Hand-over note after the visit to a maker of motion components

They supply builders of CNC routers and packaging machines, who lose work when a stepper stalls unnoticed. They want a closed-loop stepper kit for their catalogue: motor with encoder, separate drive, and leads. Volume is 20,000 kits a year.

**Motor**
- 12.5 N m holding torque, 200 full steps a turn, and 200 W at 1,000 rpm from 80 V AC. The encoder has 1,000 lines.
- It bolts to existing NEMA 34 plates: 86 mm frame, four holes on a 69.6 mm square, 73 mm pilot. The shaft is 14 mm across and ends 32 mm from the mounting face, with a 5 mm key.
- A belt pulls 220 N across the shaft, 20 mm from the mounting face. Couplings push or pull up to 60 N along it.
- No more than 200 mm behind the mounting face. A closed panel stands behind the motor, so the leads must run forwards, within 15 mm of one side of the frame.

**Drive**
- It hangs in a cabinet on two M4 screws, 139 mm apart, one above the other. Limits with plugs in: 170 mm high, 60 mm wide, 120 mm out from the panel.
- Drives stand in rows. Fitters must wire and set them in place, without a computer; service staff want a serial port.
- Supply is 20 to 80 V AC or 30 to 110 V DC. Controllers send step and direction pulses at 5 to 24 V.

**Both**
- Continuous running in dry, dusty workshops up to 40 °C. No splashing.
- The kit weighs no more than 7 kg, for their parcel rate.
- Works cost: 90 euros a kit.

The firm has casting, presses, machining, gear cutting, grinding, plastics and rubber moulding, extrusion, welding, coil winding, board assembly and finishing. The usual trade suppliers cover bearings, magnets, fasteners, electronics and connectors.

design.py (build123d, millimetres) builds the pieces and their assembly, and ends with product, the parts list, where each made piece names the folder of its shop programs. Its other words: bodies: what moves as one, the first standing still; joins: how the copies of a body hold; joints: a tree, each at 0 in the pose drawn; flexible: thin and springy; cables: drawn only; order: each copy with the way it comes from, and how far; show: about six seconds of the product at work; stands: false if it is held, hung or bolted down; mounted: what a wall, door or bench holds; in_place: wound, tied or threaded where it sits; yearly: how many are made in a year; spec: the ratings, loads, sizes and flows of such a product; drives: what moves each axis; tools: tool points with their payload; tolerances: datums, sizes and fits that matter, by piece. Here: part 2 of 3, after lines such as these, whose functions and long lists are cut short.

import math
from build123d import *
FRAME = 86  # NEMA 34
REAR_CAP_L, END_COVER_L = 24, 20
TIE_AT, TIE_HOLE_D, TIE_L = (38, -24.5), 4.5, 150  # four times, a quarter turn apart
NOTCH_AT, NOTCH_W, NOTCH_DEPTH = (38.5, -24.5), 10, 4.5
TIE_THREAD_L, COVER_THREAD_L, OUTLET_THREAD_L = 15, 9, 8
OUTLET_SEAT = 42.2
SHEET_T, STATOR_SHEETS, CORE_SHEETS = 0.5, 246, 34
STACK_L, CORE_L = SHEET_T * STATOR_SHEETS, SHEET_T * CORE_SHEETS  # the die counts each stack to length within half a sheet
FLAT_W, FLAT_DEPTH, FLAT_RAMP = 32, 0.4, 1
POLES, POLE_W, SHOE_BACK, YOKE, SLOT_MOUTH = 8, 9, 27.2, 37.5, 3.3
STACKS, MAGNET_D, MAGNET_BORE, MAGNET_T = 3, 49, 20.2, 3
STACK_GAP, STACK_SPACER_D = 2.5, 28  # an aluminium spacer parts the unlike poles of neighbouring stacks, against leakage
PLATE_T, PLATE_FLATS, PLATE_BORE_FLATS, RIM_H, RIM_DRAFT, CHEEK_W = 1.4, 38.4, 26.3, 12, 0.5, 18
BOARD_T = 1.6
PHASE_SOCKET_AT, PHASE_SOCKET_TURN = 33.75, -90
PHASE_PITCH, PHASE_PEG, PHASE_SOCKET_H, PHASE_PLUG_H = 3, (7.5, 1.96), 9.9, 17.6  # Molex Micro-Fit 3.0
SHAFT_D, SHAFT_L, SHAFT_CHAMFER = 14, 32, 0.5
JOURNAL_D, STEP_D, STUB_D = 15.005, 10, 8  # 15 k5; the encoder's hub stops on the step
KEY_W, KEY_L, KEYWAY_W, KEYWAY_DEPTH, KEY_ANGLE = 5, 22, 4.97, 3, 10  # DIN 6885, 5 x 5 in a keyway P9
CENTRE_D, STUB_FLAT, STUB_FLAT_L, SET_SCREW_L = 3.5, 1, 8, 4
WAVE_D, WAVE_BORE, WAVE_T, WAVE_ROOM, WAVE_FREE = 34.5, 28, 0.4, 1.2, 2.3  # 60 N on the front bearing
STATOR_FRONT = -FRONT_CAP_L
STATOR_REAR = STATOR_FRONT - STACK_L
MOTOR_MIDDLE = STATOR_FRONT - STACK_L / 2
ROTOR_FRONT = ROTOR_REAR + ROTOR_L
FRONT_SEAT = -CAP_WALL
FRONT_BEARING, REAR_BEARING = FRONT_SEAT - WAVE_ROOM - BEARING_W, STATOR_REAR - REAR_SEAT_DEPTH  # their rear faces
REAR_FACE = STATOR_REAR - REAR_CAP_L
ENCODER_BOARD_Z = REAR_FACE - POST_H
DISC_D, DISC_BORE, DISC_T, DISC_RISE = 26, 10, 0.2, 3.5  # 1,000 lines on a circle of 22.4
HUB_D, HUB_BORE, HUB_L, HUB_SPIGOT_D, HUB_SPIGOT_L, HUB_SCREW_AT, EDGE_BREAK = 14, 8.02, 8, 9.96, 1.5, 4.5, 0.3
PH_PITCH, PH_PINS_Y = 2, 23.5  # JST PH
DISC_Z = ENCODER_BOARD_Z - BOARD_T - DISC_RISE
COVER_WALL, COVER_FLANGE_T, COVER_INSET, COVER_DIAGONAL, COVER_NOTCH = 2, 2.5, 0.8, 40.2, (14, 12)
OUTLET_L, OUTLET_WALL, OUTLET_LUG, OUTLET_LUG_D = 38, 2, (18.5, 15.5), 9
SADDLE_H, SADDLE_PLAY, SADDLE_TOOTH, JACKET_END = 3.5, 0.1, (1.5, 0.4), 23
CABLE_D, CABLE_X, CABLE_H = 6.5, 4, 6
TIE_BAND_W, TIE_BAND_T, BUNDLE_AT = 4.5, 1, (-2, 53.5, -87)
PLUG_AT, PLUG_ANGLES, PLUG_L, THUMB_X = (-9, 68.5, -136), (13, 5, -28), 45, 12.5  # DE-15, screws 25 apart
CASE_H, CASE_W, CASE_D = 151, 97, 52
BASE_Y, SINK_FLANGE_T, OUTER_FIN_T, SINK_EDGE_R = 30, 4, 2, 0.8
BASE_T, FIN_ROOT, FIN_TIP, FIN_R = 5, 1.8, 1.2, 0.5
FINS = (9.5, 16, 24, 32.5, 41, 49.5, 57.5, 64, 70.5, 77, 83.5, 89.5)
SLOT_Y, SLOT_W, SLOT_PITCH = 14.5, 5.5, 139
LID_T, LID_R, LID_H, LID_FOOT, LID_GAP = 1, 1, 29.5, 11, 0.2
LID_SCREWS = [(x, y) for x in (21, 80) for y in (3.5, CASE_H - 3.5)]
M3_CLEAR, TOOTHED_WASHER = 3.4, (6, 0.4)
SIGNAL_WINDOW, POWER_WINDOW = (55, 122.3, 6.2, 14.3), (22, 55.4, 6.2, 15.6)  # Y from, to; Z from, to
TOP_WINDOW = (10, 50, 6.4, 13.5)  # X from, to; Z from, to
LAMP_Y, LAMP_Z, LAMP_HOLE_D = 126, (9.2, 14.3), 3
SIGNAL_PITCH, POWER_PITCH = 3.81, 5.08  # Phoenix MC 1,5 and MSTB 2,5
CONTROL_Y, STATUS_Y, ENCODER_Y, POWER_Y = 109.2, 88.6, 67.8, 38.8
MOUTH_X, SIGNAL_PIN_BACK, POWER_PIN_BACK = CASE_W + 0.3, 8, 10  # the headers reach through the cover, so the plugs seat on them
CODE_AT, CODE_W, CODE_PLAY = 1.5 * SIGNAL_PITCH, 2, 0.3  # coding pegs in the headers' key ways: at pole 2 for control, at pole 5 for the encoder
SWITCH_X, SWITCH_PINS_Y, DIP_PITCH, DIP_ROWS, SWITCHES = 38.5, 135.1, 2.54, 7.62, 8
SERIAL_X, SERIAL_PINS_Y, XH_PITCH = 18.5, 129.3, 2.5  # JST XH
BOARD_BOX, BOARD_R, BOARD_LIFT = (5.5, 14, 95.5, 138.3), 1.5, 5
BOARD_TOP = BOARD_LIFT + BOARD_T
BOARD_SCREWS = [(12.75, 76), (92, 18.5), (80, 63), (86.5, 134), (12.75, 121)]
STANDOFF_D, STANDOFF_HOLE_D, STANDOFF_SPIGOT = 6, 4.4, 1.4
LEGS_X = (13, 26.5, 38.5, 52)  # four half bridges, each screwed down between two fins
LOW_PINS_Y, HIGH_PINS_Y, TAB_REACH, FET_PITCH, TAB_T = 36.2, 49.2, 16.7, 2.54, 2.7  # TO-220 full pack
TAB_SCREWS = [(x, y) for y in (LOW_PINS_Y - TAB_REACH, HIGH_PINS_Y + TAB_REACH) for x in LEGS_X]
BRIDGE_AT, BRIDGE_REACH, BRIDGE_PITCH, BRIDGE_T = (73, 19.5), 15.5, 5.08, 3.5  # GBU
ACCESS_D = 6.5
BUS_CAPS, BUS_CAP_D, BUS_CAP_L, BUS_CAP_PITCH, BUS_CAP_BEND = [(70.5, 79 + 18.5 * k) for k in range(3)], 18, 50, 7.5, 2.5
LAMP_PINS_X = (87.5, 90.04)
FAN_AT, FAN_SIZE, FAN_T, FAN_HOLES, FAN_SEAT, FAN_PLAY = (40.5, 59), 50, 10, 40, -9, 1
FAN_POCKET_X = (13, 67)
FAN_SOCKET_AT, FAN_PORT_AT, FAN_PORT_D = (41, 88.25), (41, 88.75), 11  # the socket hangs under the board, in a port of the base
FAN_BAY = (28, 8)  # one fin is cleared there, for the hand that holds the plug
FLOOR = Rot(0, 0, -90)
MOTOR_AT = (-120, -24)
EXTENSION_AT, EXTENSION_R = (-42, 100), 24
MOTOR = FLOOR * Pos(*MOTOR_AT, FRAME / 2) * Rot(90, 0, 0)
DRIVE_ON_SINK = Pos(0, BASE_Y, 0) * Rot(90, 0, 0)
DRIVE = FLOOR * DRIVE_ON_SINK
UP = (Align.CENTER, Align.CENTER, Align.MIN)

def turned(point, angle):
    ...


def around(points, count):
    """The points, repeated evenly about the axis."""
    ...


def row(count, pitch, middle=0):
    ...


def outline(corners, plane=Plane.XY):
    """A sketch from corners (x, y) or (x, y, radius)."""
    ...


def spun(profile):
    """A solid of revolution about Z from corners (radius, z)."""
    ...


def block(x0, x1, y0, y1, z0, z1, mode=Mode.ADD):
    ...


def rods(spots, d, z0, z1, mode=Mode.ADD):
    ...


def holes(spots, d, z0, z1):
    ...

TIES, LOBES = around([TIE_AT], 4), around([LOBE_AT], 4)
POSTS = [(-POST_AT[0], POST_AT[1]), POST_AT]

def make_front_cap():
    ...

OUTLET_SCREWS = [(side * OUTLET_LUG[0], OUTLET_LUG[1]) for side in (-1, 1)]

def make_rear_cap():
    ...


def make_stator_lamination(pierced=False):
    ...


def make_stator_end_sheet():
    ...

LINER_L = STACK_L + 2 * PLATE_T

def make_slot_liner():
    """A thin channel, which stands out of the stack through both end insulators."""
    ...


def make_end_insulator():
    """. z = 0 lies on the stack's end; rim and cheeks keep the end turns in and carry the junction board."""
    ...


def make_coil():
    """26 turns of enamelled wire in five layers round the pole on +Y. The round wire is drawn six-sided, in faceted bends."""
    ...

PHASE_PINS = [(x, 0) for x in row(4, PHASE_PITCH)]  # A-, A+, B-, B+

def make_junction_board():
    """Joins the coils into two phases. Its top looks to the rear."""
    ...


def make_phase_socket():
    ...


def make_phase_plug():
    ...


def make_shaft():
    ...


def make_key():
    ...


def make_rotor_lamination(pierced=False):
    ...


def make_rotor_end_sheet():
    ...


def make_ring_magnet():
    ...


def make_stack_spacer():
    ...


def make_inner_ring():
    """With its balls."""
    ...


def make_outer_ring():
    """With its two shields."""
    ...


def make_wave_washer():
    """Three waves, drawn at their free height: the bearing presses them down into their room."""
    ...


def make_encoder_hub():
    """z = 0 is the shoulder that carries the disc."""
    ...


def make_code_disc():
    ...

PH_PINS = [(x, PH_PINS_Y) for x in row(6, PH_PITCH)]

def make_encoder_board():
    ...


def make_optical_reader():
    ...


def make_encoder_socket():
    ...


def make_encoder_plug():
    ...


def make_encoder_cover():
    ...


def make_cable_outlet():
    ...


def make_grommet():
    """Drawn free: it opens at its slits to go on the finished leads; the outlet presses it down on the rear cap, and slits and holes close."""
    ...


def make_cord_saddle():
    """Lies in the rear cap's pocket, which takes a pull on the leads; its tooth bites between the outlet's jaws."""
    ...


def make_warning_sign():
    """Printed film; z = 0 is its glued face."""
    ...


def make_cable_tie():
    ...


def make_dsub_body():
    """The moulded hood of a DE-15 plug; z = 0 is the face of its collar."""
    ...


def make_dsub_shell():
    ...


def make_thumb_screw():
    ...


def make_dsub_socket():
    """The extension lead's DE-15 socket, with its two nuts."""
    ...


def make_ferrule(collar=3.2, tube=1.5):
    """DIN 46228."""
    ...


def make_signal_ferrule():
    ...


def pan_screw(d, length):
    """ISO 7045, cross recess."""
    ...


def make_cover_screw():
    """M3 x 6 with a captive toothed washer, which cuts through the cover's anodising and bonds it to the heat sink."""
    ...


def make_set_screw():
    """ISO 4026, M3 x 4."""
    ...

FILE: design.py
# ---------------------------------------------------------------- drive: case
def sink_corners():
    """The extruded section: mounting flange, base and fins."""
    root, e = BASE_Y + BASE_T, SINK_EDGE_R
    corners = [(0, 0, e), (SINK_FLANGE_T, 0, e), (SINK_FLANGE_T, BASE_Y, 0), (CASE_W, BASE_Y, FIN_R), (CASE_W, CASE_D, e), (CASE_W - OUTER_FIN_T, CASE_D, FIN_R), (CASE_W - OUTER_FIN_T, root, FIN_R)]
    for x in FINS[::-1]:
        corners += [(x + FIN_ROOT / 2, root, FIN_R), (x + FIN_TIP / 2, CASE_D, FIN_R), (x - FIN_TIP / 2, CASE_D, FIN_R), (x - FIN_ROOT / 2, root, FIN_R)]
    return corners + [(SINK_FLANGE_T, root, FIN_R), (SINK_FLANGE_T, CASE_D, e), (0, CASE_D, e)]


FAN_SCREWS = [(x, y) for x in row(2, FAN_HOLES, FAN_AT[0]) for y in row(2, FAN_HOLES, FAN_AT[1])]
FAN_POCKET_Y = row(2, FAN_SIZE + 2 * FAN_PLAY, FAN_AT[1])
SINK_THREADS = LID_SCREWS + BOARD_SCREWS + TAB_SCREWS + [BRIDGE_AT] + FAN_SCREWS


def make_heat_sink():
    with BuildPart() as sink:
        extrude(outline(sink_corners()), amount=CASE_H)
        with BuildSketch(Plane.YZ):
            with Locations((SLOT_Y, 0), (SLOT_Y, CASE_H)):
                SlotCenterToCenter(CASE_H - SLOT_PITCH, SLOT_W, rotation=90)
        extrude(amount=SINK_FLANGE_T, mode=Mode.SUBTRACT)
        with Locations(DRIVE_ON_SINK):
            block(*FAN_POCKET_X, *FAN_POCKET_Y, FAN_SEAT, -CASE_D, Mode.SUBTRACT)
            holes(SINK_THREADS, 3, 0, -BASE_T - 1)
            holes([FAN_PORT_AT], FAN_PORT_D, 0, -CASE_D)
        with BuildSketch(Plane.XZ.offset(-BASE_Y - BASE_T)):
            with Locations(FAN_PORT_AT):
                SlotOverall(*FAN_BAY, rotation=90)
        extrude(amount=-CASE_D, mode=Mode.SUBTRACT)
    return sink.part


def make_drive_cover():
    t, r, big, low, high = LID_T, LID_R, LID_R + LID_T, LID_FOOT, CASE_H - LID_FOOT
    left, bend = SINK_FLANGE_T + LID_GAP, CASE_W - big
    hat = [(0, 0), (low + t, 0, big), (low + t, LID_H - t, r), (high - t, LID_H - t, r), (high - t, 0, big), (CASE_H, 0),
           (CASE_H, t), (high, t, r), (high, LID_H, big), (low, LID_H, big), (low, t, r), (0, t)]
    side = [(bend - 1, LID_H - t), (CASE_W - t, LID_H - t, r), (CASE_W - t, LID_GAP), (CASE_W, LID_GAP), (CASE_W, LID_H, big), (bend - 1, LID_H)]
    with BuildPart() as cover:
        extrude(outline(hat, Plane.YZ.offset(left)), amount=CASE_W - LID_GAP - left, dir=(1, 0, 0))
        block(bend, CASE_W, 0, CASE_H, LID_H - big, LID_H, Mode.SUBTRACT)
        extrude(outline(side, Plane.XZ.offset(-low - big)), amount=high - low - 2 * big, dir=(0, 1, 0))
        block(CASE_W - t, CASE_W, low + t + LID_GAP, high - t - LID_GAP, LID_GAP, LID_H - big)
        for y0, y1, z0, z1 in (SIGNAL_WINDOW, POWER_WINDOW):
            block(bend, CASE_W, y0, y1, z0, z1, Mode.SUBTRACT)
        block(*TOP_WINDOW[:2], high - t, high, *TOP_WINDOW[2:], Mode.SUBTRACT)
        with Locations(Plane.YZ):
            holes([(LAMP_Y, z) for z in LAMP_Z], LAMP_HOLE_D, bend, CASE_W)
        holes(LID_SCREWS, M3_CLEAR, 0, t)
    return cover.part


# ---------------------------------------------------------------- drive: board and what stands on it
SIGNAL_BLOCKS = [(6, CONTROL_Y), (4, STATUS_Y), (6, ENCODER_Y)]
SIGNAL_POLES = [y for count, middle in SIGNAL_BLOCKS for y in row(count, SIGNAL_PITCH, middle)]
POWER_POLES = row(6, POWER_PITCH, POWER_Y)
FET_PINS = [(x, y) for y in (LOW_PINS_Y, HIGH_PINS_Y) for leg in LEGS_X for x in row(3, FET_PITCH, leg)]
SWITCH_PINS = [(x, y) for x in row(SWITCHES, DIP_PITCH) for y in (0, -DIP_ROWS)]
LAMP_PINS = [(x, y) for x in LAMP_PINS_X for y in row(2, DIP_PITCH, LAMP_Y)]
BRIDGE_PINS = [(x, BRIDGE_AT[1] + BRIDGE_REACH) for x in row(4, BRIDGE_PITCH, BRIDGE_AT[0])]
BUS_CAP_PINS = [[(x, y) for y in row(2, BUS_CAP_PITCH, middle)] for x, middle in BUS_CAPS]
LEG_END, LEG_TOP = -BOARD_T - 1.4, BOARD_TOP + 1


def main_outline():
    x0, y0, x1, y1 = BOARD_BOX
    return outline([(x0, y0, BOARD_R), (x1, y0, BOARD_R), (x1, y1, BOARD_R), (x0, y1, BOARD_R)])


def make_main_board():
    with BuildPart() as board:
        extrude(main_outline(), amount=BOARD_T)
        for spots, d in ((BOARD_SCREWS, STANDOFF_HOLE_D), ([*TAB_SCREWS, BRIDGE_AT], ACCESS_D), (FET_PINS, 1.2),
                         ([(MOUTH_X - SIGNAL_PIN_BACK, y) for y in SIGNAL_POLES], 1.2), ([(MOUTH_X - POWER_PIN_BACK, y) for y in POWER_POLES], 1.4),
                         ([(SWITCH_X + x, SWITCH_PINS_Y + y) for x, y in SWITCH_PINS], 0.8), ([(x, SERIAL_PINS_Y) for x in row(4, XH_PITCH, SERIAL_X)], 0.95),
                         (LAMP_PINS, 0.9), (sum(BUS_CAP_PINS, []), 1.1), (BRIDGE_PINS, 1.6), ([(x, FAN_SOCKET_AT[1]) for x in row(2, XH_PITCH, FAN_SOCKET_AT[0])], 1)):
            holes(spots, d, 0, BOARD_T)
    return board.part


def header(count, pitch, back, tail, high, wall):
    """A right-angle terminal header; the origin is the middle of its mouth's lower edge, on the board."""
    poles, w = row(count, pitch), (count - 1) * pitch / 2 + wall
    with BuildPart() as part:
        block(-back - tail, 0, -w, w, 0, high)
        block(1.5 - back, 0, 0.8 - w, w - 0.8, 0.9, high - 1, Mode.SUBTRACT)
        block(1.5 - back, 0, 1.6 - w, w - 2.6, high - 1, high - 0.5, Mode.SUBTRACT)  # the key way
        rods([(-back, y) for y in poles], pitch / 4.5, 0, LEG_END)
        with Locations(Plane.YZ):
            rods([(y, high / 2) for y in poles], 1, 1 - back, -1.5)
    return part.part


def make_signal_header(count):
    return header(count, SIGNAL_PITCH, SIGNAL_PIN_BACK, 1.2, 7.2, 2.6)


def make_power_header():
    return header(6, POWER_PITCH, POWER_PIN_BACK, 2, 8.6, 3.5)


# Plugs, from the header's mouth: (face, top, bottom, screw's place, screw hole, entry: width, from, to)
SIGNAL_PLUG = (9.6, 8.2, -3.3, 5, 2.9, 2.8, -2.6, 1.4)  # MC 1,5-ST, 16.1 long
POWER_PLUG = (9.7, 11.8, -2.8, 4.5, 4, 3.1, -0.2, 3.9)  # MSTB 2,5-ST, 18.2 long


def plug(count, pitch, sizes, pin_back, high, wall, section):
    face, top, bottom, screw, screw_d, entry, z0, z1 = sizes
    poles, w = row(count, pitch), (count - 1) * pitch / 2 + wall
    with BuildPart() as part:
        extrude(outline(section, Plane.XZ), amount=w - (0.3 if pitch < 5 else 0.9), both=True)
        block(1.5 - pin_back, 0, 0.8 - w, w - 0.8, 0.9, high - 1)
        block(1.5 - pin_back, 0, 1.7 - w, w - 2.7, high - 1, high - 0.6)
        holes([(screw, y) for y in poles], screw_d, top, z1)
        for y in poles:
            block(screw - screw_d / 2, face, y - entry / 2, y + entry / 2, z0, z1, Mode.SUBTRACT)
            block(screw + screw_d / 2 + 0.7, screw + screw_d / 2 + 1.7, y - 1, y + 1, top - 2, top, Mode.SUBTRACT)
            if pitch > 5:
                block(face - 0.3, face, y - 1.9, y + 1.9, z1 + 1.2, top - 1.5, Mode.SUBTRACT)
        with Locations(Plane.YZ):
            holes([(y, high / 2) for y in poles], 1, -pin_back, -1.5)
    return part.part


def make_signal_plug(count, code=None):
    """With a code, the plug's key is cut there and so passes the peg in its own header."""
    face, top, bottom = SIGNAL_PLUG[:3]
    with BuildPart() as part:
        add(plug(count, SIGNAL_PITCH, SIGNAL_PLUG, SIGNAL_PIN_BACK, 7.2, 2.6, [(0, bottom), (face, bottom), (face, 3.2), (face - 0.5, 3.6), (face - 0.9, top, 0.4), (0, top)]))
        if code is not None:
            block(-SIGNAL_PIN_BACK, 0, code - CODE_W / 2 - CODE_PLAY, code + CODE_W / 2 + CODE_PLAY, 6.2, 7.2, Mode.SUBTRACT)
    return part.part


def make_coding_peg():
    """Glued under the roof of a signal header's key way; the origin is the header's, moved to the coded pole."""
    with BuildPart() as peg:
        block(1.5 - SIGNAL_PIN_BACK, -0.5, -CODE_W / 2, CODE_W / 2, 6.25, 6.7)
    return peg.part


def make_power_plug():
    face, top, bottom = POWER_PLUG[:3]
    return plug(6, POWER_PITCH, POWER_PLUG, POWER_PIN_BACK, 8.6, 3.5, [(0, bottom), (face - 0.8, bottom), (face, bottom + 1.6), (face, top, 0.4), (0, top)])


def terminal_clamp(sizes):
    """The cage and slotted screw of one pole."""
    face, top, bottom, screw, screw_d, entry, z0, z1 = sizes
    with BuildPart() as clamp:
        block(screw - screw_d / 2, screw + screw_d / 2, -entry / 2, entry / 2, z0, z1)
        block(screw - screw_d / 2 + 0.4, face, 0.4 - entry / 2, entry / 2 - 0.4, z0 + 0.5, z1 - 0.8, Mode.SUBTRACT)
        rods([(screw, 0)], screw_d - 0.3, z1, top - 0.9)
        block(screw - 3, screw + 3, -0.3, 0.3, top - 1.7, top, Mode.SUBTRACT)
    return clamp.part


def make_switch_bank():
    w = SWITCHES * DIP_PITCH / 2 + 0.8
    with BuildPart() as bank:
        block(-w, w, -DIP_ROWS - 1.6, 1.6, 0, 8.5)
        for x in row(SWITCHES, DIP_PITCH):
            block(x - 0.9, x + 0.9, -0.5, 1.6, 1.5, 7, Mode.SUBTRACT)
        rods(SWITCH_PINS, 0.5, 0, LEG_END)
    return bank.part


def make_switch_lever():
    with BuildPart() as lever:
        extrude(outline([(-0.5, 2.6), (3.7, 2.6, 0.4), (3.7, 4.8, 0.4), (-0.5, 5.4)], Plane.YZ), amount=0.9, both=True)
    return lever.part


def make_serial_socket():
    with BuildPart() as socket:
        block(-6.2, 6.2, -2.3, 9.2, 0, 6.1)
        block(-5.4, 5.4, 2.2, 9.2, 0.8, 5.3, Mode.SUBTRACT)
        for x in (-3.75, 3.75):
            block(x - 0.6, x + 0.6, 4, 9.2, 5, 7, Mode.SUBTRACT)
        rods([(x, 0) for x in row(4, XH_PITCH)], 0.64, 0, LEG_END)
        with Locations(Rot(-90, 0, 0)):
            rods([(x, -3) for x in row(4, XH_PITCH)], 0.64, 2, 8)
    return socket.part


LAMP_FACE = 92.8


def make_lamp_holder():
    with BuildPart() as holder:
        block(LAMP_PINS_X[0] - 1.2, LAMP_FACE, LAMP_Y - 2.3, LAMP_Y + 2.3, 0, 10)
        rods(LAMP_PINS, 0.5, 0, LEG_END)
    return holder.part


def make_lamp():
    with BuildPart() as lamp:
        Cylinder(1.45, 2.9, align=UP)
        fillet(lamp.edges().sort_by(Axis.Z)[-1], 1.3)
    return lamp.part


def bent_legs(count, pitch, width, start, reach, z):
    """Flat legs that leave a body along +Y and are bent up through the board."""
    for x in row(count, pitch):
        block(x - width / 2, x + width / 2, start, reach + 0.25, z, z + 0.5)
        block(x - width / 2, x + width / 2, reach - 0.25, reach + 0.25, z, LEG_TOP)


def make_mosfet():
    """TO-220 full pack, insulated all round, which lies greased on the heat sink; the origin is under its hole."""
    with BuildPart() as fet:
        block(-5.1, 5.1, -3.3, 12.6, 0, TAB_T)
        block(-5.1, 5.1, 3.4, 12.6, 0, 4.6)
        holes([(0, 0)], 3.3, 0, TAB_T)
        bent_legs(3, FET_PITCH, 0.8, 12, TAB_REACH, TAB_T)
    return fet.part


def make_standoff():
    with BuildPart() as standoff:
        s = STANDOFF_HOLE_D / 2 - 0.05
        add(spun([(1.65, 0), (STANDOFF_D / 2, 0), (STANDOFF_D / 2, BOARD_LIFT), (s, BOARD_LIFT), (s, BOARD_LIFT + STANDOFF_SPIGOT), (1.65, BOARD_LIFT + STANDOFF_SPIGOT)]))
    return standoff.part


def make_bus_capacitor():
    """Lies on the board in a bead of silicone, with its vent toward -X; the origin is between its holes."""
    r, length = BUS_CAP_D / 2, BUS_CAP_L
    with BuildPart() as can:
        with Locations(Pos(-BUS_CAP_BEND, 0, r) * Rot(0, -90, 0)):
            add(spun([(0, 0), (r, 0, 0.8), (r, 2.2), (r - 0.6, 3), (r, 3.8), (r, length, 1), (r - 2.5, length), (r - 2.5, length - 0.3), (0, length - 0.3)]))
            rods([(0, y) for y in row(2, BUS_CAP_PITCH)], 0.7, 0, -BUS_CAP_BEND)
        rods([(0, y) for y in row(2, BUS_CAP_PITCH)], 0.8, r + 0.5, LEG_END)
    return can.part


def make_rectifier():
    """Lies greased on the heat sink; the origin is under its hole."""
    with BuildPart() as bridge:
        extrude(outline([(-11, -2.5), (-8, -5.5), (11, -5.5), (11, 13), (-11, 13)]), amount=BRIDGE_T, dir=(0, 0, 1))
        holes([(0, 0)], 3.8, 0, BRIDGE_T)
        bent_legs(4, BRIDGE_PITCH, 1.2, 12, BRIDGE_REACH, 2)
    return bridge.part


def make_fan():
    """z = 0 lies on the fins."""
    with BuildPart() as fan:
        with BuildSketch():
            RectangleRounded(FAN_SIZE, FAN_SIZE, 4)
            Circle(FAN_SIZE / 2 - 1.2, mode=Mode.SUBTRACT)
        extrude(amount=FAN_T)
        holes(around([(FAN_HOLES / 2, FAN_HOLES / 2)], 4), M3_CLEAR, 0, FAN_T)
        rods([(0, 0)], 24, 0, FAN_T - 0.6)
        with PolarLocations(0, 4, 45):
            block(11, FAN_SIZE / 2, -1.2, 1.2, 0, 1.4)
        with PolarLocations(0, 7):
            with Locations(Pos(17, 0, 5.5) * Rot(32, 0, 0)):
                Box(11.5, 11, 0.8)
    return fan.part


def make_fan_socket():
    with BuildPart() as socket:
        block(-3.4, 2.35, -3.7, 3.7, 0, 7)
        block(-2.6, 1.55, -2.9, 2.9, 1.5, 7, Mode.SUBTRACT)
        block(1, 3, -1, 1, 3, 7, Mode.SUBTRACT)  # the key way
        rods([(0, y) for y in row(2, XH_PITCH)], 0.64, 0, LEG_END)
    return socket.part


def make_fan_plug():
    with BuildPart() as part:
        block(-2.6, 1.55, -2.9, 2.9, 1.5, 9.3)
        block(1, 2.3, -0.9, 0.9, 3.2, 9.3)
    return part.part


# ---------------------------------------------------------------- places
def on_axis(z, turn=0):
    return MOTOR * Pos(0, 0, z) * Rot(0, 0, turn)


def on_board(x, y, turn=0):
    return DRIVE * Pos(x, y, BOARD_TOP) * Rot(0, 0, turn)


FLIP = Rot(0, 180, 0)
STACK_FRONTS = [ROTOR_FRONT - k * (2 * CORE_L + MAGNET_T + STACK_GAP) for k in range(STACKS)]
# North cores lie with their pegs forward and south cores are turned over. Every stack has its north core in front, so one axial pulse magnetises all three.
NORTH = [True, False] * STACKS
ROTOR_SHEETS, ROTOR_END_SHEETS = [], []
for north, front in zip(NORTH, [front - half * (CORE_L + MAGNET_T) for front in STACK_FRONTS for half in (0, 1)]):
    sheets = [on_axis(front - (k + 1) * SHEET_T, KEY_ANGLE) if north else on_axis(front - k * SHEET_T, KEY_ANGLE) * FLIP for k in range(CORE_SHEETS)]
    ROTOR_END_SHEETS.append(sheets.pop(0 if north else -1))
    ROTOR_SHEETS += sheets
STATOR_PLACES = [on_axis(STATOR_FRONT - k * SHEET_T) * FLIP for k in range(STATOR_SHEETS)]
JUNCTION = on_axis(STATOR_REAR - RIM_H) * FLIP
PHASE_SOCKET = JUNCTION * Rot(0, 0, PHASE_SOCKET_TURN) * Pos(0, PHASE_SOCKET_AT, BOARD_T)
OUTLET = MOTOR * Pos(0, OUTLET_SEAT, STATOR_REAR) * Rot(-90, 0, 0)
READER_BOARD = on_axis(ENCODER_BOARD_Z) * FLIP
HUB = on_axis(DISC_Z - DISC_T / 2, KEY_ANGLE)
DSUB = MOTOR * Pos(*PLUG_AT) * Rot(0, PLUG_ANGLES[1], 0) * Rot(PLUG_ANGLES[0], 0, 0) * FLIP * Rot(0, 0, PLUG_ANGLES[2])
FAN = DRIVE * Pos(*FAN_AT, FAN_SEAT) * FLIP
FAN_SOCKET = DRIVE * Pos(*FAN_SOCKET_AT, BOARD_LIFT) * FLIP * Rot(0, 0, -90)
LEAD_END = (MOTOR_AT[0] + 25, MOTOR_AT[1] + 222)
FERRULES = [FLOOR * Pos(LEAD_END[0] + 40, y, 1.6) * Rot(0, 90, 0) for y in row(4, POWER_PITCH, LEAD_END[1])]
EXTENSION = FLOOR * Pos(*EXTENSION_AT, 0)
EXTENSION_SOCKET = EXTENSION * Pos(EXTENSION_R + PLUG_L, -EXTENSION_R, 7.25) * Rot(0, 0, 90) * Rot(90, 0, 0)
EXTENSION_END = (2 - EXTENSION_R, 1.5 * EXTENSION_R, CABLE_D / 2)
SIGNAL_FERRULES = [EXTENSION * Pos(x, EXTENSION_END[1] + 20, 1.1) * Rot(-90, 0, 0) for x in row(6, SIGNAL_PITCH, EXTENSION_END[0])]

if __name__ == "__main__":
    stator_sheet, rotor_sheet, rotor_end_sheet = make_stator_lamination(), make_rotor_lamination(), make_rotor_end_sheet()
    coil, insulator, liner = make_coil(), make_end_insulator(), make_slot_liner()
    magnet, stack_spacer, inner_ring, outer_ring = make_ring_magnet(), make_stack_spacer(), make_inner_ring(), make_outer_ring()
    tie_screw, cover_screw, screw_8, screw_12, screw_18 = pan_screw(4, TIE_L), make_cover_screw(), pan_screw(3, 8), pan_screw(3, 12), pan_screw(3, 18)
    thumb_screw, ferrule, signal_ferrule, mosfet, standoff = make_thumb_screw(), make_ferrule(), make_signal_ferrule(), make_mosfet(), make_standoff()
    header_6, coding_peg, lever, lamp, capacitor = make_signal_header(6), make_coding_peg(), make_switch_lever(), make_lamp(), make_bus_capacitor()
    signal_clamp, power_clamp = terminal_clamp(SIGNAL_PLUG), terminal_clamp(POWER_PLUG)
    assembly = Compound(children=[
        MOTOR * make_front_cap(),  # Front cap-1
        on_axis(STATOR_REAR) * make_rear_cap(),  # Rear cap-1
        *[place * stator_sheet for place in STATOR_PLACES[:-1]],  # Stator lamination
        STATOR_PLACES[-1] * make_stator_end_sheet(),  # Stator end sheet-1
        *[on_axis(MOTOR_MIDDLE, 360 / POLES * k) * liner for k in range(POLES)],  # Slot liner
        *[place * insulator for place in (on_axis(STATOR_FRONT), on_axis(STATOR_REAR) * FLIP)],  # End insulator
        *[on_axis(MOTOR_MIDDLE, 360 / POLES * k) * coil for k in range(POLES)],  # Stator coil
        JUNCTION * make_junction_board(),  # Junction board-1
        PHASE_SOCKET * make_phase_socket(),  # Phase socket-1
        PHASE_SOCKET * make_phase_plug(),  # Phase plug-1
        *[MOTOR * Pos(x, y, -NOTCH_DEPTH) * tie_screw for x, y in TIES],  # Tie screw
        on_axis(0, KEY_ANGLE) * make_shaft(),  # Shaft-1
        on_axis(SHAFT_L, KEY_ANGLE) * Pos(0, SHAFT_D / 2 - KEYWAY_DEPTH, 0) * make_key(),  # Key-1
        *[place * rotor_sheet for place in ROTOR_SHEETS],  # Rotor lamination
        *[place * rotor_end_sheet for place in ROTOR_END_SHEETS],  # Rotor end sheet
        *[on_axis(front - CORE_L - MAGNET_T) * magnet for front in STACK_FRONTS],  # Rotor magnet
        *[on_axis(front) * stack_spacer for front in STACK_FRONTS[1:]],  # Stack spacer
        *[on_axis(z) * inner_ring for z in (FRONT_BEARING, REAR_BEARING)],  # Bearing inner ring
        *[on_axis(z) * outer_ring for z in (FRONT_BEARING, REAR_BEARING)],  # Bearing outer ring
        on_axis(FRONT_SEAT - WAVE_ROOM) * make_wave_washer(),  # Wave washer-1
        HUB * make_encoder_hub(),  # Encoder hub-1
        HUB * make_code_disc(),  # Code disc-1
        HUB * Pos(0, STUB_D / 2 - STUB_FLAT + SET_SCREW_L, -HUB_SCREW_AT) * Rot(-90, 0, 0) * make_set_screw(),  # Set screw, thread lock-1
        READER_BOARD * make_encoder_board(),  # Encoder board-1
        READER_BOARD * Pos(0, 0, BOARD_T) * make_optical_reader(),  # Encoder reader-1
        READER_BOARD * Pos(0, PH_PINS_Y, BOARD_T) * make_encoder_socket(),  # Encoder socket-1
        READER_BOARD * Pos(0, PH_PINS_Y, BOARD_T) * make_encoder_plug(),  # Encoder plug-1
        on_axis(REAR_FACE) * make_encoder_cover(),  # Encoder cover-1
        OUTLET * make_cable_outlet(),  # Cable outlet-1
        OUTLET * make_grommet(),  # Grommet-1
        OUTLET * Pos(0, OUTLET_LUG[1], 0) * make_cord_saddle(),  # Cord saddle-1
        *[READER_BOARD * Pos(x, y, BOARD_T) * screw_8 for x, y in POSTS],  # Motor screw, thread lock
        *[MOTOR * Pos(x, y, REAR_FACE - COVER_FLANGE_T) * FLIP * screw_8 for x, y in LOBES],  # Motor screw, thread lock
        *[OUTLET * Pos(x, y, COVER_FLANGE_T) * screw_8 for x, y in OUTLET_SCREWS],  # Motor screw, thread lock
        MOTOR * Pos(*BUNDLE_AT) * make_cable_tie(),  # Cable tie-1
        MOTOR * Pos(FRAME / 2 - FLAT_DEPTH, 0, MOTOR_MIDDLE) * Rot(0, 90, 0) * make_warning_sign(),  # Warning sign-1
        DSUB * make_dsub_body(),  # Encoder lead plug-1
        DSUB * make_dsub_shell(),  # Plug shell-1
        *[DSUB * Pos(x, 0, 0) * thumb_screw for x in (-THUMB_X, THUMB_X)],  # Thumb screw
        *[place * ferrule for place in FERRULES],  # Ferrule
        EXTENSION_SOCKET * make_dsub_socket(),  # Extension socket-1
        *[place * signal_ferrule for place in SIGNAL_FERRULES],  # Signal ferrule
        FLOOR * make_heat_sink(),  # Heat sink-1
        DRIVE * make_drive_cover(),  # Drive cover-1
        *[DRIVE * Pos(x, y, LID_T) * cover_screw for x, y in LID_SCREWS],  # Cover screw
        DRIVE * Pos(0, 0, BOARD_LIFT) * make_main_board(),  # Main board-1
        *[DRIVE * Pos(x, y, 0) * standoff for x, y in BOARD_SCREWS],  # Board spacer
        *[on_board(x, y) * screw_12 for x, y in BOARD_SCREWS],  # Board screw
        *[DRIVE * Pos(x, y, 0) * Rot(0, 0, 180 * (y > LOW_PINS_Y)) * mosfet for x, y in TAB_SCREWS],  # MOSFET
        DRIVE * Pos(*BRIDGE_AT, 0) * make_rectifier(),  # Rectifier-1
        *[DRIVE * Pos(x, y, TAB_T) * screw_8 for x, y in TAB_SCREWS],  # Tab screw
        DRIVE * Pos(*BRIDGE_AT, BRIDGE_T) * screw_8,  # Tab screw-9
        *[on_board(x, y) * capacitor for x, y in BUS_CAPS],  # Bus capacitor
        *[on_board(MOUTH_X, y) * header_6 for y in (CONTROL_Y, ENCODER_Y)],  # Signal header
        on_board(MOUTH_X, STATUS_Y) * make_signal_header(4),  # Status header-1
        on_board(MOUTH_X, POWER_Y) * make_power_header(),  # Power header-1
        *[on_board(MOUTH_X, y) * coding_peg for y in (CONTROL_Y - CODE_AT, ENCODER_Y + CODE_AT)],  # Coding peg
        on_board(MOUTH_X, CONTROL_Y) * make_signal_plug(6, -CODE_AT),  # Signal plug-1
        on_board(MOUTH_X, ENCODER_Y) * make_signal_plug(6, CODE_AT),  # Feedback plug-1
        on_board(MOUTH_X, STATUS_Y) * make_signal_plug(4),  # Status plug-1
        on_board(MOUTH_X, POWER_Y) * make_power_plug(),  # Power plug-1
        *[on_board(MOUTH_X, y) * signal_clamp for middle in (CONTROL_Y, ENCODER_Y) for y in row(6, SIGNAL_PITCH, middle)],  # Signal terminal
        *[on_board(MOUTH_X, y) * signal_clamp for y in row(4, SIGNAL_PITCH, STATUS_Y)],  # Status terminal
        *[on_board(MOUTH_X, y) * power_clamp for y in POWER_POLES],  # Power terminal
        on_board(SWITCH_X, SWITCH_PINS_Y) * make_switch_bank(),  # Switch bank-1
        *[on_board(x, SWITCH_PINS_Y) * lever for x in row(SWITCHES, DIP_PITCH, SWITCH_X)],  # Switch lever
        on_board(SERIAL_X, SERIAL_PINS_Y) * make_serial_socket(),  # Serial socket-1
        on_board(0, 0) * make_lamp_holder(),  # Lamp holder-1
        DRIVE * Pos(LAMP_FACE, LAMP_Y, LAMP_Z[1]) * Rot(0, 90, 0) * lamp,  # Power lamp-1
        DRIVE * Pos(LAMP_FACE, LAMP_Y, LAMP_Z[0]) * Rot(0, 90, 0) * lamp,  # Alarm lamp-1
        FAN * make_fan(),  # Fan-1
        *[DRIVE * Pos(x, y, FAN_SEAT - FAN_T) * FLIP * screw_18 for x, y in FAN_SCREWS],  # Fan screw, thread lock
        FAN_SOCKET * make_fan_socket(),  # Fan socket-1
        FAN_SOCKET * make_fan_plug(),  # Fan plug-1
    ])


def copies(name, count, first=1):
    return [f"{name}-{k}" for k in range(first, first + count)]


def way(place, *direction):
    return [round(v, 5) for v in (place * Pos(*direction)).position - place.position]


def spot(place, *point):
    return [round(v, 3) for v in (place * Pos(*point)).position]


def lead(d, finish, *stops):
    """A cable through stops (place, point, direction)."""
    return {"d": d, "finish": finish, "through": [["frame", spot(place, *point), way(place, *Vector(*direction).normalized())] for place, point, direction in stops]}


def tapped(spots, d, pitch, z0, z1):
    return [{"male": False, "d": d, "pitch": pitch, "from": [x, y, z0], "to": [x, y, z1]} for x, y in spots]


def put(names, direction, travel):
    return {"put": [names] if isinstance(names, str) else names, "from": list(direction), "travel": travel}


FORWARD, REARWARD, UPWARD, KEY_WAY = way(MOTOR, 0, 0, 1), way(MOTOR, 0, 0, -1), [0, 0, 1], way(on_axis(0, KEY_ANGLE), 0, 1, 0)
LID_SIDE, FIN_SIDE, PLUG_SIDE = way(DRIVE, 0, 0, 1), way(DRIVE, 0, 0, -1), way(DRIVE, 1, 0, 0)
STATOR = copies("Stator lamination", STATOR_SHEETS - 1) + ["Stator end sheet-1"]
CORES = []  # each from front to rear
for number, north in enumerate(NORTH):
    sheets, end = copies("Rotor lamination", CORE_SHEETS - 1, number * (CORE_SHEETS - 1) + 1), [f"Rotor end sheet-{number + 1}"]
    CORES.append(end + sheets if north else sheets + end)
COILS, LINERS, BUS_CANS = copies("Stator coil", POLES), copies("Slot liner", POLES), copies("Bus capacitor", len(BUS_CAPS))
ROTOR_STACK = []  # front to rear
for number in range(STACKS):
    ROTOR_STACK += [f"Stack spacer-{number}"] * (number > 0) + CORES[2 * number] + [f"Rotor magnet-{number + 1}"] + CORES[2 * number + 1]

TOP_PARTS = [*BUS_CANS, "Signal header-1", "Signal header-2", "Status header-1", "Power header-1", "Serial socket-1"]
UNDER_PARTS = [*copies("MOSFET", len(TAB_SCREWS)), "Rectifier-1", "Fan socket-1", *copies("Board spacer", len(BOARD_SCREWS))]
PLUGS = {"Signal plug-1": ("Signal header-1", copies("Signal terminal", 6)), "Status plug-1": ("Status header-1", copies("Status terminal", 4)),
         "Feedback plug-1": ("Signal header-2", copies("Signal terminal", 6, 7)), "Power plug-1": ("Power header-1", copies("Power terminal", 6))}

CABLE_Y, HALF = OUTLET_SEAT + CABLE_H, CABLE_D / 2
MOTOR_JACKET, ENCODER_JACKET = ((x, CABLE_Y, STATOR_REAR - JACKET_END) for x in (-CABLE_X, CABLE_X))
BUNDLE = MOTOR * Pos(*BUNDLE_AT)
MOTOR_LEAD = lead(CABLE_D, "black rubber", (MOTOR, MOTOR_JACKET, (0, 0, 1)), (MOTOR, (-CABLE_X, CABLE_Y, STATOR_REAR + 1), (0, 0, 1)), (BUNDLE, (HALF, HALF, 0), (0, 0.05, 1)),
                  (MOTOR, (3, 56, -35), (0, -0.08, 1)), (MOTOR, (-17.5, 50.5, -14), (-1, -0.15, 0)), (MOTOR, (-38, 46.6, -35), (0, 0, -1)), (MOTOR, (-22, 47.5, -60), (1, 0.1, -0.9)),
                  (BUNDLE, (-HALF, -HALF, 0), (0, 0, -1)), (MOTOR, (-28, 47, -144), (-0.15, 0, -1)), (MOTOR, (-30, 46.5, -181), (0, 0, -1)), (MOTOR, (-27, 6, -214), (0.1, -1, -0.1)),
                  (FLOOR, (*LEAD_END, HALF), (1, 0, 0)))
ENCODER_LEAD = lead(CABLE_D, "black rubber", (MOTOR, ENCODER_JACKET, (0, 0, 1)), (MOTOR, (CABLE_X, CABLE_Y, STATOR_REAR + 1), (0, 0, 1)), (MOTOR, (4, 51, -112), (-0.05, 0.03, 1)),
                    (BUNDLE, (HALF, -HALF, 0), (0.1, -0.05, 1)), (MOTOR, (19, 46.5, -38), (0, 0, 1)), (MOTOR, (-1.5, 46.5, -17.5), (-1, 0, 0)), (MOTOR, (-22, 53, -38), (0, 0.25, -1)),
                    (BUNDLE, (-HALF, HALF, 3), (0.1, 0.1, -1)), (DSUB, (0, 0, -PLUG_L), (0, 0, 1)))
EXTENSION_LEAD = lead(CABLE_D, "black rubber", (EXTENSION_SOCKET, (0, 0, -PLUG_L), (0, 0, -1)),
                      *[(EXTENSION, (*turned((EXTENSION_R, 0), -90 * k), HALF + rise), (*turned((0, -1), -90 * k), 0)) for k, rise in enumerate((0, 0, 0, 4, CABLE_D + 1, CABLE_D + 0.5), 1)],
                      (EXTENSION, EXTENSION_END, (0, 1, 0)))
PHASE_CORES = [("green", (-1.1, -1.1)), ("red", (1.1, -1.1)), ("blue", (1.1, 1.1)), ("yellow", (-1.1, 1.1))]
ENCODER_CORES = list(zip(("yellow", "green", "black", "brown", "red", "white"), around([(1.4, 0)], 6)))  # EB+, EB-, EA+, EA-, VCC, EGND
CORE_CABLES = [lead(1.9, f"{colour} plastic", (PHASE_SOCKET, (*pin, PHASE_PLUG_H), (0, 0, 1)), (MOTOR, (dx - 22, 19 - dx, REAR_FACE - 14.5 - dy), (1, 0.8, 0)),
                    (MOTOR, (dx - CABLE_X, 39, REAR_FACE - 9.2 - dy), (0.1, 1, 0.25)), (MOTOR, (dx - CABLE_X, CABLE_Y + dy, MOTOR_JACKET[2]), (0, 0, 1)))
               for pin, (colour, (dx, dy)) in zip(PHASE_PINS, PHASE_CORES)]
CORE_CABLES += [lead(1.9, f"{colour} plastic", (FLOOR, (LEAD_END[0], LEAD_END[1] + dx, HALF + dy), (1, 0, 0)), (place, (0, 0, 0), (0, 0, 1))) for place, (colour, (dx, dy)) in zip(FERRULES, PHASE_CORES)]
CORE_CABLES += [lead(1.1, f"{colour} plastic", (READER_BOARD, (x, PH_PINS_Y + 8, BOARD_T + 2.4), (0, 1, 0)), (MOTOR, (CABLE_X + dx, CABLE_Y + dy, ENCODER_JACKET[2]), (0, 0, 1)))
                for (x, _), (colour, (dx, dy)) in zip(PH_PINS, ENCODER_CORES)]
CORE_CABLES += [lead(1.1, f"{colour} plastic", (EXTENSION, Vector(EXTENSION_END) + (dx, 0, dy), (0, 1, 0)), (place, (0, 0, 0), (0, 0, 1))) for place, (colour, (dx, dy)) in zip(SIGNAL_FERRULES, ENCODER_CORES)]
CORE_CABLES += [lead(1.2, f"{colour} plastic", (DRIVE, (x, FAN_AT[1] + FAN_SIZE / 2, FAN_SEAT - FAN_T + 1), (0, 1, 0)), (DRIVE, (x, FAN_SOCKET_AT[1] + 7, FAN_SEAT - 5), (0, 0, 1)),
                     (DRIVE, (x, FAN_SOCKET_AT[1], BOARD_LIFT - 9.3), (0, 0, 1)))
                for colour, x in zip(("black", "red"), row(2, XH_PITCH, FAN_SOCKET_AT[0]))]

BLUE, GREEN, LAMINATION = "#18a5e8 anodised aluminium", "#4fa64f plastic", "electrical steel M400-50A"
D_SUB, LAMPS, SWITCH = "moulded D-sub plug DE-15 with thumb screws", "two-level 3 mm LED indicator, green and red, 5 mA", "piano DIP switch, 8 ways, 24 V 25 mA"
BEARING = "deep-groove ball bearing 6202-2Z/C3, 15 x 35 x 11"
SIGNAL_6, SIGNAL_4, POWER_6 = "terminal plug MC 1,5/6-ST-3,81, 8 A", "terminal plug MC 1,5/4-ST-3,81, 8 A", "terminal plug MSTB 2,5/6-ST-5,08, 320 V 12 A"
product = {
    "name": "Closed-loop stepper motor kit: NEMA 34 servo axis with drive",
    "yearly": 20000,
    "pieces": {
        "Front cap": {"folder": "front_cap", "material": "aluminium A380", "finish": "aluminium", "inside": "#26272a paint"},
        "Rear cap": {"folder": "rear_cap", "material": "aluminium A380", "finish": "#26272a paint",
                     "threads": tapped(TIES, 4, 0.7, 0, -TIE_THREAD_L) + tapped(LOBES, 3, 0.5, -REAR_CAP_L, COVER_THREAD_L - REAR_CAP_L)},
        "Stator lamination": {"folder": "stator_lamination", "material": LAMINATION, "finish": "blackened steel"},
        "Stator end sheet": {"folder": "stator_end_sheet", "material": LAMINATION, "finish": "blackened steel"},
        "Slot liner": {"folder": "slot_liner", "material": "PET", "finish": "white plastic"},
        "End insulator": {"folder": "end_insulator", "material": "PA6-GF30", "finish": "#ece8dc plastic"},
        "Stator coil": {"folder": "stator_coil", "material": "copper", "finish": "copper", "flexible": True},
        "Junction board": {"folder": "junction_board", "material": "FR4", "finish": "green plastic"},
        "Phase socket": {"bought": "header Molex Micro-Fit 3.0 43650-0415, 4 poles, 8.5 A", "material": "PA6", "finish": "black plastic", "grams": 0.9},
        "Phase plug": {"bought": "plug Molex Micro-Fit 3.0 43645-0400, 4 poles, 8.5 A", "material": "PA6", "finish": "black plastic", "grams": 1},
        "Tie screw": {"bought": f"motor tie screw M4 x {TIE_L}, pan head, cross recess, class 8.8, thread lock", "material": "steel", "finish": "zinc steel", "grams": 15.5,
                      "threads": [{"male": True, "d": 4, "pitch": 0.7, "from": [0, 0, 25 - TIE_L], "to": [0, 0, -TIE_L]}]},
        "Shaft": {"folder": "shaft", "material": "stainless steel 303", "finish": "stainless steel"},
        "Key": {"bought": "parallel key DIN 6885 B 5 x 5 x 22", "material": "steel C45", "finish": "steel", "grams": 4.3},
        "Rotor lamination": {"folder": "rotor_lamination", "material": LAMINATION, "finish": "steel"},
        "Rotor end sheet": {"folder": "rotor_end_sheet", "material": LAMINATION, "finish": "steel"},
        "Rotor magnet": {"bought": "ring magnet NdFeB N48SH 49 x 20.2 x 3, axial, unmagnetised", "material": "NdFeB", "finish": "nickel", "grams": 35},  # magnetised in the closed motor
        "Stack spacer": {"folder": "stack_spacer", "material": "aluminium 5052-H32", "finish": "aluminium"},
        "Bearing inner ring": {"bought": BEARING, "material": "bearing steel 100Cr6", "finish": "steel", "grams": 21},
        "Bearing outer ring": {"bought": BEARING, "material": "bearing steel 100Cr6", "finish": "steel", "grams": 24},
        "Wave washer": {"bought": "wave spring washer 28 x 34.5 x 0.4 for bearing 6202", "material": "spring steel", "finish": "blackened steel", "grams": 1, "flexible": True},
        "Encoder hub": {"folder": "encoder_hub", "material": "aluminium 6061-T6", "finish": "aluminium"},
        "Code disc": {"bought": "encoder code disc 26 x 10, film, 1000 lines", "material": "PET", "finish": "dark grey plastic", "grams": 0.2},
        "Set screw, thread lock": {"bought": "ISO4026 M3x4"},
        "Encoder board": {"folder": "encoder_board", "material": "FR4", "finish": "green plastic"},
        "Encoder reader": {"bought": "optical encoder module H9731, two channels, 5 V 20 mA", "material": "PC", "finish": "black plastic", "grams": 1.5},
        "Encoder socket": {"bought": "header JST S6B-PH-K, 2 A", "material": "PA6", "finish": "white plastic", "grams": 0.4},
        "Encoder plug": {"bought": "plug JST PHR-6, 2 A", "material": "PA6", "finish": "white plastic", "grams": 0.4},
        "Encoder cover": {"folder": "encoder_cover", "material": "PA6-GF30", "finish": "black plastic"},
        "Cable outlet": {"folder": "cable_outlet", "material": "PA6-GF30", "finish": "black plastic"},
        "Grommet": {"folder": "grommet", "material": "rubber NBR", "finish": "black rubber"},
        "Motor screw, thread lock": {"bought": "ISO7045 M3x8", "finish": "zinc steel"},
        "Cord saddle": {"folder": "cord_saddle", "material": "PA6-GF30", "finish": "black plastic"},
        "Cable tie": {"bought": "cable tie 4.5 x 100", "material": "PA6", "finish": "white plastic", "grams": 0.4},
        "Warning sign": {"bought": "hot-surface sign ISO 7010 W017, self-adhesive film, 28 mm", "material": "PET", "finish": "yellow plastic", "grams": 0.1},
        "Encoder lead plug": {"bought": D_SUB, "material": "PVC", "finish": "#2c2d30 plastic", "grams": 14},
        "Plug shell": {"bought": D_SUB, "material": "steel", "finish": "nickel", "grams": 1.6},
        "Thumb screw": {"bought": D_SUB, "material": "PVC", "finish": "#2c2d30 plastic", "grams": 2},
        "Ferrule": {"bought": "wire end ferrule terminal DIN 46228, 0.75 mm2", "material": "copper", "finish": "tin", "grams": 0.2},
        "Extension socket": {"bought": "moulded D-sub socket DE-15 with nuts", "material": "PVC", "finish": "#2c2d30 plastic", "grams": 17},
        "Signal ferrule": {"bought": "wire end ferrule terminal DIN 46228, 0.25 mm2", "material": "copper", "finish": "tin", "grams": 0.1},
        "Heat sink": {"folder": "heat_sink", "material": "aluminium 6063-T6", "finish": BLUE},
        "Drive cover": {"folder": "drive_cover", "material": "aluminium 5052-H32", "finish": BLUE},
        "Cover screw": {"bought": "pan head screw M3 x 6, cross recess, with captive toothed washer", "material": "steel", "finish": "nickel", "grams": 0.7,
                        "threads": [{"male": True, "d": 3, "pitch": 0.5, "from": [0, 0, 0], "to": [0, 0, TOOTHED_WASHER[1] - 6]}]},
        "Main board": {"folder": "main_board", "material": "FR4", "finish": "green plastic"},
        "Board spacer": {"bought": "solder-in spacer 6 x 5, bore 3.3", "material": "brass", "finish": "tin", "grams": 0.9},
        "Board screw": {"bought": "ISO7045 M3x12", "finish": "zinc steel"},
        "MOSFET": {"bought": "MOSFET IRFI4227, TO-220 full pack, insulated, 200 V 26 A", "material": "epoxy", "finish": "black plastic", "grams": 2},
        "Tab screw": {"bought": "ISO7045 M3x8", "finish": "zinc steel"},
        "Bus capacitor": {"bought": "electrolytic capacitor 820 uF 160 V, 105 C, 2 A ripple, radial 18 x 50", "material": "aluminium", "finish": "#1d3a2e plastic", "grams": 19},
        "Rectifier": {"bought": "bridge rectifier GBU1504, 400 V 15 A", "material": "epoxy", "finish": "black plastic", "grams": 4},
        "Signal header": {"bought": "terminal header MC 1,5/6-G-3,81, 8 A", "material": "PA6", "finish": GREEN, "grams": 1.6},
        "Status header": {"bought": "terminal header MC 1,5/4-G-3,81, 8 A", "material": "PA6", "finish": GREEN, "grams": 1.1},
        "Power header": {"bought": "terminal header MSTBA 2,5/6-G-5,08, 320 V 12 A", "material": "PA6", "finish": GREEN, "grams": 2.6},
        "Signal plug": {"bought": SIGNAL_6, "material": "PA6", "finish": GREEN, "grams": 2},
        "Feedback plug": {"bought": SIGNAL_6, "material": "PA6", "finish": GREEN, "grams": 2},  # the same plug, with its key cut at another pole
        "Coding peg": {"bought": "coding peg 6 x 2 x 0.45 for terminal header", "material": "PA6", "finish": "red plastic", "grams": 0.01},
        "Status plug": {"bought": SIGNAL_4, "material": "PA6", "finish": GREEN, "grams": 1.3},
        "Power plug": {"bought": POWER_6, "material": "PA6", "finish": GREEN, "grams": 4.5},
        "Signal terminal": {"bought": SIGNAL_6, "material": "brass", "finish": "steel", "grams": 0.4},
        "Status terminal": {"bought": SIGNAL_4, "material": "brass", "finish": "steel", "grams": 0.4},
        "Power terminal": {"bought": POWER_6, "material": "brass", "finish": "steel", "grams": 0.9},
        "Switch bank": {"bought": SWITCH, "material": "PBT-GF30", "finish": "#16306e plastic", "grams": 2},
        "Switch lever": {"bought": SWITCH, "material": "PBT-GF30", "finish": "white plastic", "grams": 0.03},
        "Serial socket": {"bought": "header JST S4B-XH-A, 3 A", "material": "PA6", "finish": "black plastic", "grams": 0.7},
        "Lamp holder": {"bought": LAMPS, "material": "PA6", "finish": "black plastic", "grams": 0.5},
        "Power lamp": {"bought": LAMPS, "material": "epoxy", "finish": "#0f4a20 plastic", "grams": 0.05},
        "Alarm lamp": {"bought": LAMPS, "material": "epoxy", "finish": "#5a1212 plastic", "grams": 0.05},
        "Fan": {"bought": "fan 50 x 50 x 10, 12 V 1 W", "material": "PBT-GF30", "finish": "black plastic", "grams": 17},
        "Fan screw, thread lock": {"bought": "ISO7045 M3x18", "finish": "zinc steel"},
        "Fan socket": {"bought": "header JST B2B-XH-A, 3 A", "material": "PA6", "finish": "white plastic", "grams": 0.3},
        "Fan plug": {"bought": "plug JST XHP-2, 3 A", "material": "PA6", "finish": "white plastic", "grams": 0.2},
    },
    "bodies": {"frame": ["Front cap-1"],
               "rotor": ["Shaft-1", "Key-1", *ROTOR_STACK, *copies("Bearing inner ring", 2), "Encoder hub-1", "Code disc-1", "Set screw, thread lock-1"]},
    "joins": [
        # The sheets interlock; then the wound stator is dipped in varnish, and the rotor's cores are filled with resin
        *[[a, b, "glue"] for stack in (STATOR, *CORES) for a, b in zip(stack, stack[1:])],
        ["End insulator-1", STATOR[0], "glue"], ["End insulator-2", STATOR[-1], "glue"],
        ["Warning sign-1", STATOR[STATOR_SHEETS // 2], "glue"],
        *[[f"Coding peg-{k}", f"Signal header-{k}", "glue"] for k in (1, 2)],
        *[[liner, "End insulator-2", "glue"] for liner in LINERS],
        *[[coil, "Junction board-1", "solder"] for coil in COILS],
        ["Junction board-1", "End insulator-2", "glue"], ["Phase socket-1", "Junction board-1", "solder"],
        *[[core[len(core) // 2], "Shaft-1", "glue"] for core in CORES],
        *[[f"Rotor magnet-{k + 1}", sheet, "glue"] for k in range(STACKS) for sheet in (CORES[2 * k][-1], CORES[2 * k + 1][0])],
        *[[part, "Shaft-1", "press"] for part in ("Key-1", *copies("Bearing inner ring", 2))],
        ["Bearing outer ring-2", "Rear cap-1", "glue"],  # retaining compound; this bearing locates the rotor both ways
        ["Code disc-1", "Encoder hub-1", "glue"],
        ["Encoder reader-1", "Encoder board-1", "solder"], ["Encoder socket-1", "Encoder board-1", "solder"],
        *[[part, "Main board-1", "solder"] for part in (*TOP_PARTS, "Switch bank-1", "Lamp holder-1", *UNDER_PARTS)],
        # Plugs are held by their contacts' springs and a catch, with no interference
        *[[name, socket, "press"] for name, (socket, _) in PLUGS.items()],
        ["Phase plug-1", "Phase socket-1", "press"], ["Encoder plug-1", "Encoder socket-1", "press"], ["Fan plug-1", "Fan socket-1", "press"],
    ],
    "joints": [{"name": "shaft", "type": "hinge", "on": "frame", "moves": "rotor", "at": spot(MOTOR, 0, 0, 0), "axis": FORWARD}],
    "drives": [{"joint": "shaft", "by": [STATOR[STATOR_SHEETS // 4], CORES[1][1]], "rated": 12.5, "peak": 12.5, "speed": 6000, "brake": False}],
    "tools": [{"on": "Shaft-1", "at": spot(MOTOR, 0, 0, 20), "payload_kg": 22}],
    # Rails, all on the main board:
    #   bus    20 to 113 V, 3 A   from 20-80 V AC or 30-110 V DC on the power plug's poles AC, AC, through fuse and rectifier into 2,460 uF; feeds both H-bridges.
    #                             The rated 200 W need 48 V AC or more; braking lifts the bus to 130 V at most, where a chopper switches 100 ohm across it
    #   12 V   0.4 A              step-down converter from the bus; feeds the gate drivers and the fan
    #   5 V    0.2 A              regulator from 12 V; feeds the fast optocouplers and the encoder (VCC, EGND)
    #   3.3 V  0.1 A              regulator from 5 V; feeds processor, amplifiers, receiver and serial port
    # Motor:   H-bridges A and B (8.2 A peak) - power plug A+ A- B+ B- - four ferrules - motor lead 4 x 0.75 mm2 - keyed plug - junction board - four coils in series a phase
    # Encoder: reader - line driver - keyed plug - encoder lead - DE-15 plug - extension lead - six ferrules - feedback plug - line receiver
    #          DE-15 pins: 1 EA+, 2 VCC, 3 EGND, 11 EB+, 12 EB-, 13 EA-
    # Signals: step, direction and enable take 5 to 24 V, at 10 mA; the alarm and in-position outputs switch 24 V, 50 mA
    # Fan:     12 V - keyed plug in the base's port - two cores
    # Stop:    the processor shuts all four gate drivers on the enable input or a fault, and a fault opens the alarm output; the machine's contactor cuts the supply
    # Earth:   motor and heat sink by their mounting screws, with toothed washers; the cover by its toothed screws, in bare threads. The supply comes from an isolating transformer
    # The processor's program is not part of this design.
    "cables": [MOTOR_LEAD, ENCODER_LEAD, EXTENSION_LEAD, *CORE_CABLES],
    "order": [
        put("Rear cap-1", FORWARD, 40),
        {"group": "stator", "steps": [
            *[put(sheet, FORWARD, 2) for sheet in STATOR[::-1]],  # the die stacks them as it blanks them
            put(LINERS, FORWARD, LINER_L + 2),
            put("End insulator-1", FORWARD, 5), put("End insulator-2", REARWARD, 5),
            *[{"put": [coil], "in_place": "wound"} for coil in COILS],  # then the stator is varnished, and its bore honed
            {"group": "junction", "steps": [put("Junction board-1", REARWARD, 5), put("Phase socket-1", REARWARD, 6)]},
            put("@junction", REARWARD, 10)]},
        put("@stator", FORWARD, 30),
        {"group": "rotor", "steps": [
            put("Shaft-1", FORWARD, 10),
            *[put(part, FORWARD, 174) for part in ROTOR_STACK[::-1]],  # a core goes on as one stack
            # Once the resin has cured, the rotor is ground between the shaft's centres
            put(["Bearing inner ring-1", "Bearing outer ring-1"], FORWARD, 50), put(["Bearing inner ring-2", "Bearing outer ring-2"], REARWARD, 40)]},
        put("@rotor", FORWARD, 179),
        put("Wave washer-1", FORWARD, 40),
        put("Front cap-1", FORWARD, 55),
        put(copies("Tie screw", 4), FORWARD, TIE_L + 6),
        # The closed motor is magnetised in a solenoid, by one pulse along the shaft, north to the front
        put("Key-1", KEY_WAY, 6),
        {"group": "code wheel", "steps": [put("Encoder hub-1", FORWARD, 10), put("Code disc-1", FORWARD, 5)]},
        put("@code wheel", REARWARD, 15),
        put("Set screw, thread lock-1", KEY_WAY, 6),
        {"group": "reader", "steps": [put("Encoder board-1", REARWARD, 5), put(["Encoder reader-1", "Encoder socket-1"], REARWARD, 6)]},
        {"put": ["@reader"], "path": [way(MOTOR, 0, 7, 0), way(MOTOR, 0, 0, -20)]},
        put(copies("Motor screw, thread lock", 2), REARWARD, 12),
        put("Encoder plug-1", UPWARD, 8),
        put("Phase plug-1", REARWARD, 12),
        put("Encoder cover-1", REARWARD, 22),
        put(copies("Motor screw, thread lock", 4, 3), REARWARD, 22),
        put("Cord saddle-1", UPWARD, 5),
        put("Grommet-1", UPWARD, 5),
        put("Cable outlet-1", UPWARD, 14),
        put(copies("Motor screw, thread lock", 2, 7), UPWARD, 15),
        put("Warning sign-1", way(MOTOR, 1, 0, 0), 5),
        put(["Encoder lead plug-1", "Plug shell-1", *copies("Thumb screw", 2)], UPWARD, 20),
        put(copies("Ferrule", 4), PLUG_SIDE, 10),
        {"put": ["Cable tie-1"], "in_place": "tied"},
        put(["Extension socket-1", *copies("Signal ferrule", 6)], UPWARD, 10),
        put("Heat sink-1", UPWARD, 10),
        put("Fan-1", FIN_SIDE, 15),
        put(copies("Fan screw, thread lock", 4), FIN_SIDE, 22),
        {"group": "board", "steps": [
            put("Main board-1", LID_SIDE, 5),
            put(UNDER_PARTS, FIN_SIDE, 6), *[put(part, LID_SIDE, 6) for part in TOP_PARTS],
            put(copies("Coding peg", 2), PLUG_SIDE, 8),
            put(["Switch bank-1", *copies("Switch lever", SWITCHES)], LID_SIDE, 6), put(["Lamp holder-1", "Power lamp-1", "Alarm lamp-1"], LID_SIDE, 6)]},
        put("@board", LID_SIDE, 32),
        put(copies("Board screw", len(BOARD_SCREWS)), LID_SIDE, 32),
        put(copies("Tab screw", len(TAB_SCREWS) + 1), LID_SIDE, 36),
        put("Fan plug-1", FIN_SIDE, 26),
        {"put": ["Drive cover-1"], "path": [way(DRIVE, 1.6, 0, 0), way(DRIVE, 0, 0, 32)]},
        put(copies("Cover screw", 4), LID_SIDE, 36),
        *[put([name, *clamps], PLUG_SIDE, 12) for name, (_, clamps) in PLUGS.items()],
    ],
    "show": [{"move": {"shaft": 90}, "seconds": 0.7}, {"move": {"shaft": 180}, "seconds": 0.7}, {"move": {"shaft": 900}, "seconds": 2.4}, {"move": {"shaft": 0}, "seconds": 2.4}],
    "stands": False,
    "mounted": ["Front cap-1", "Heat sink-1"],
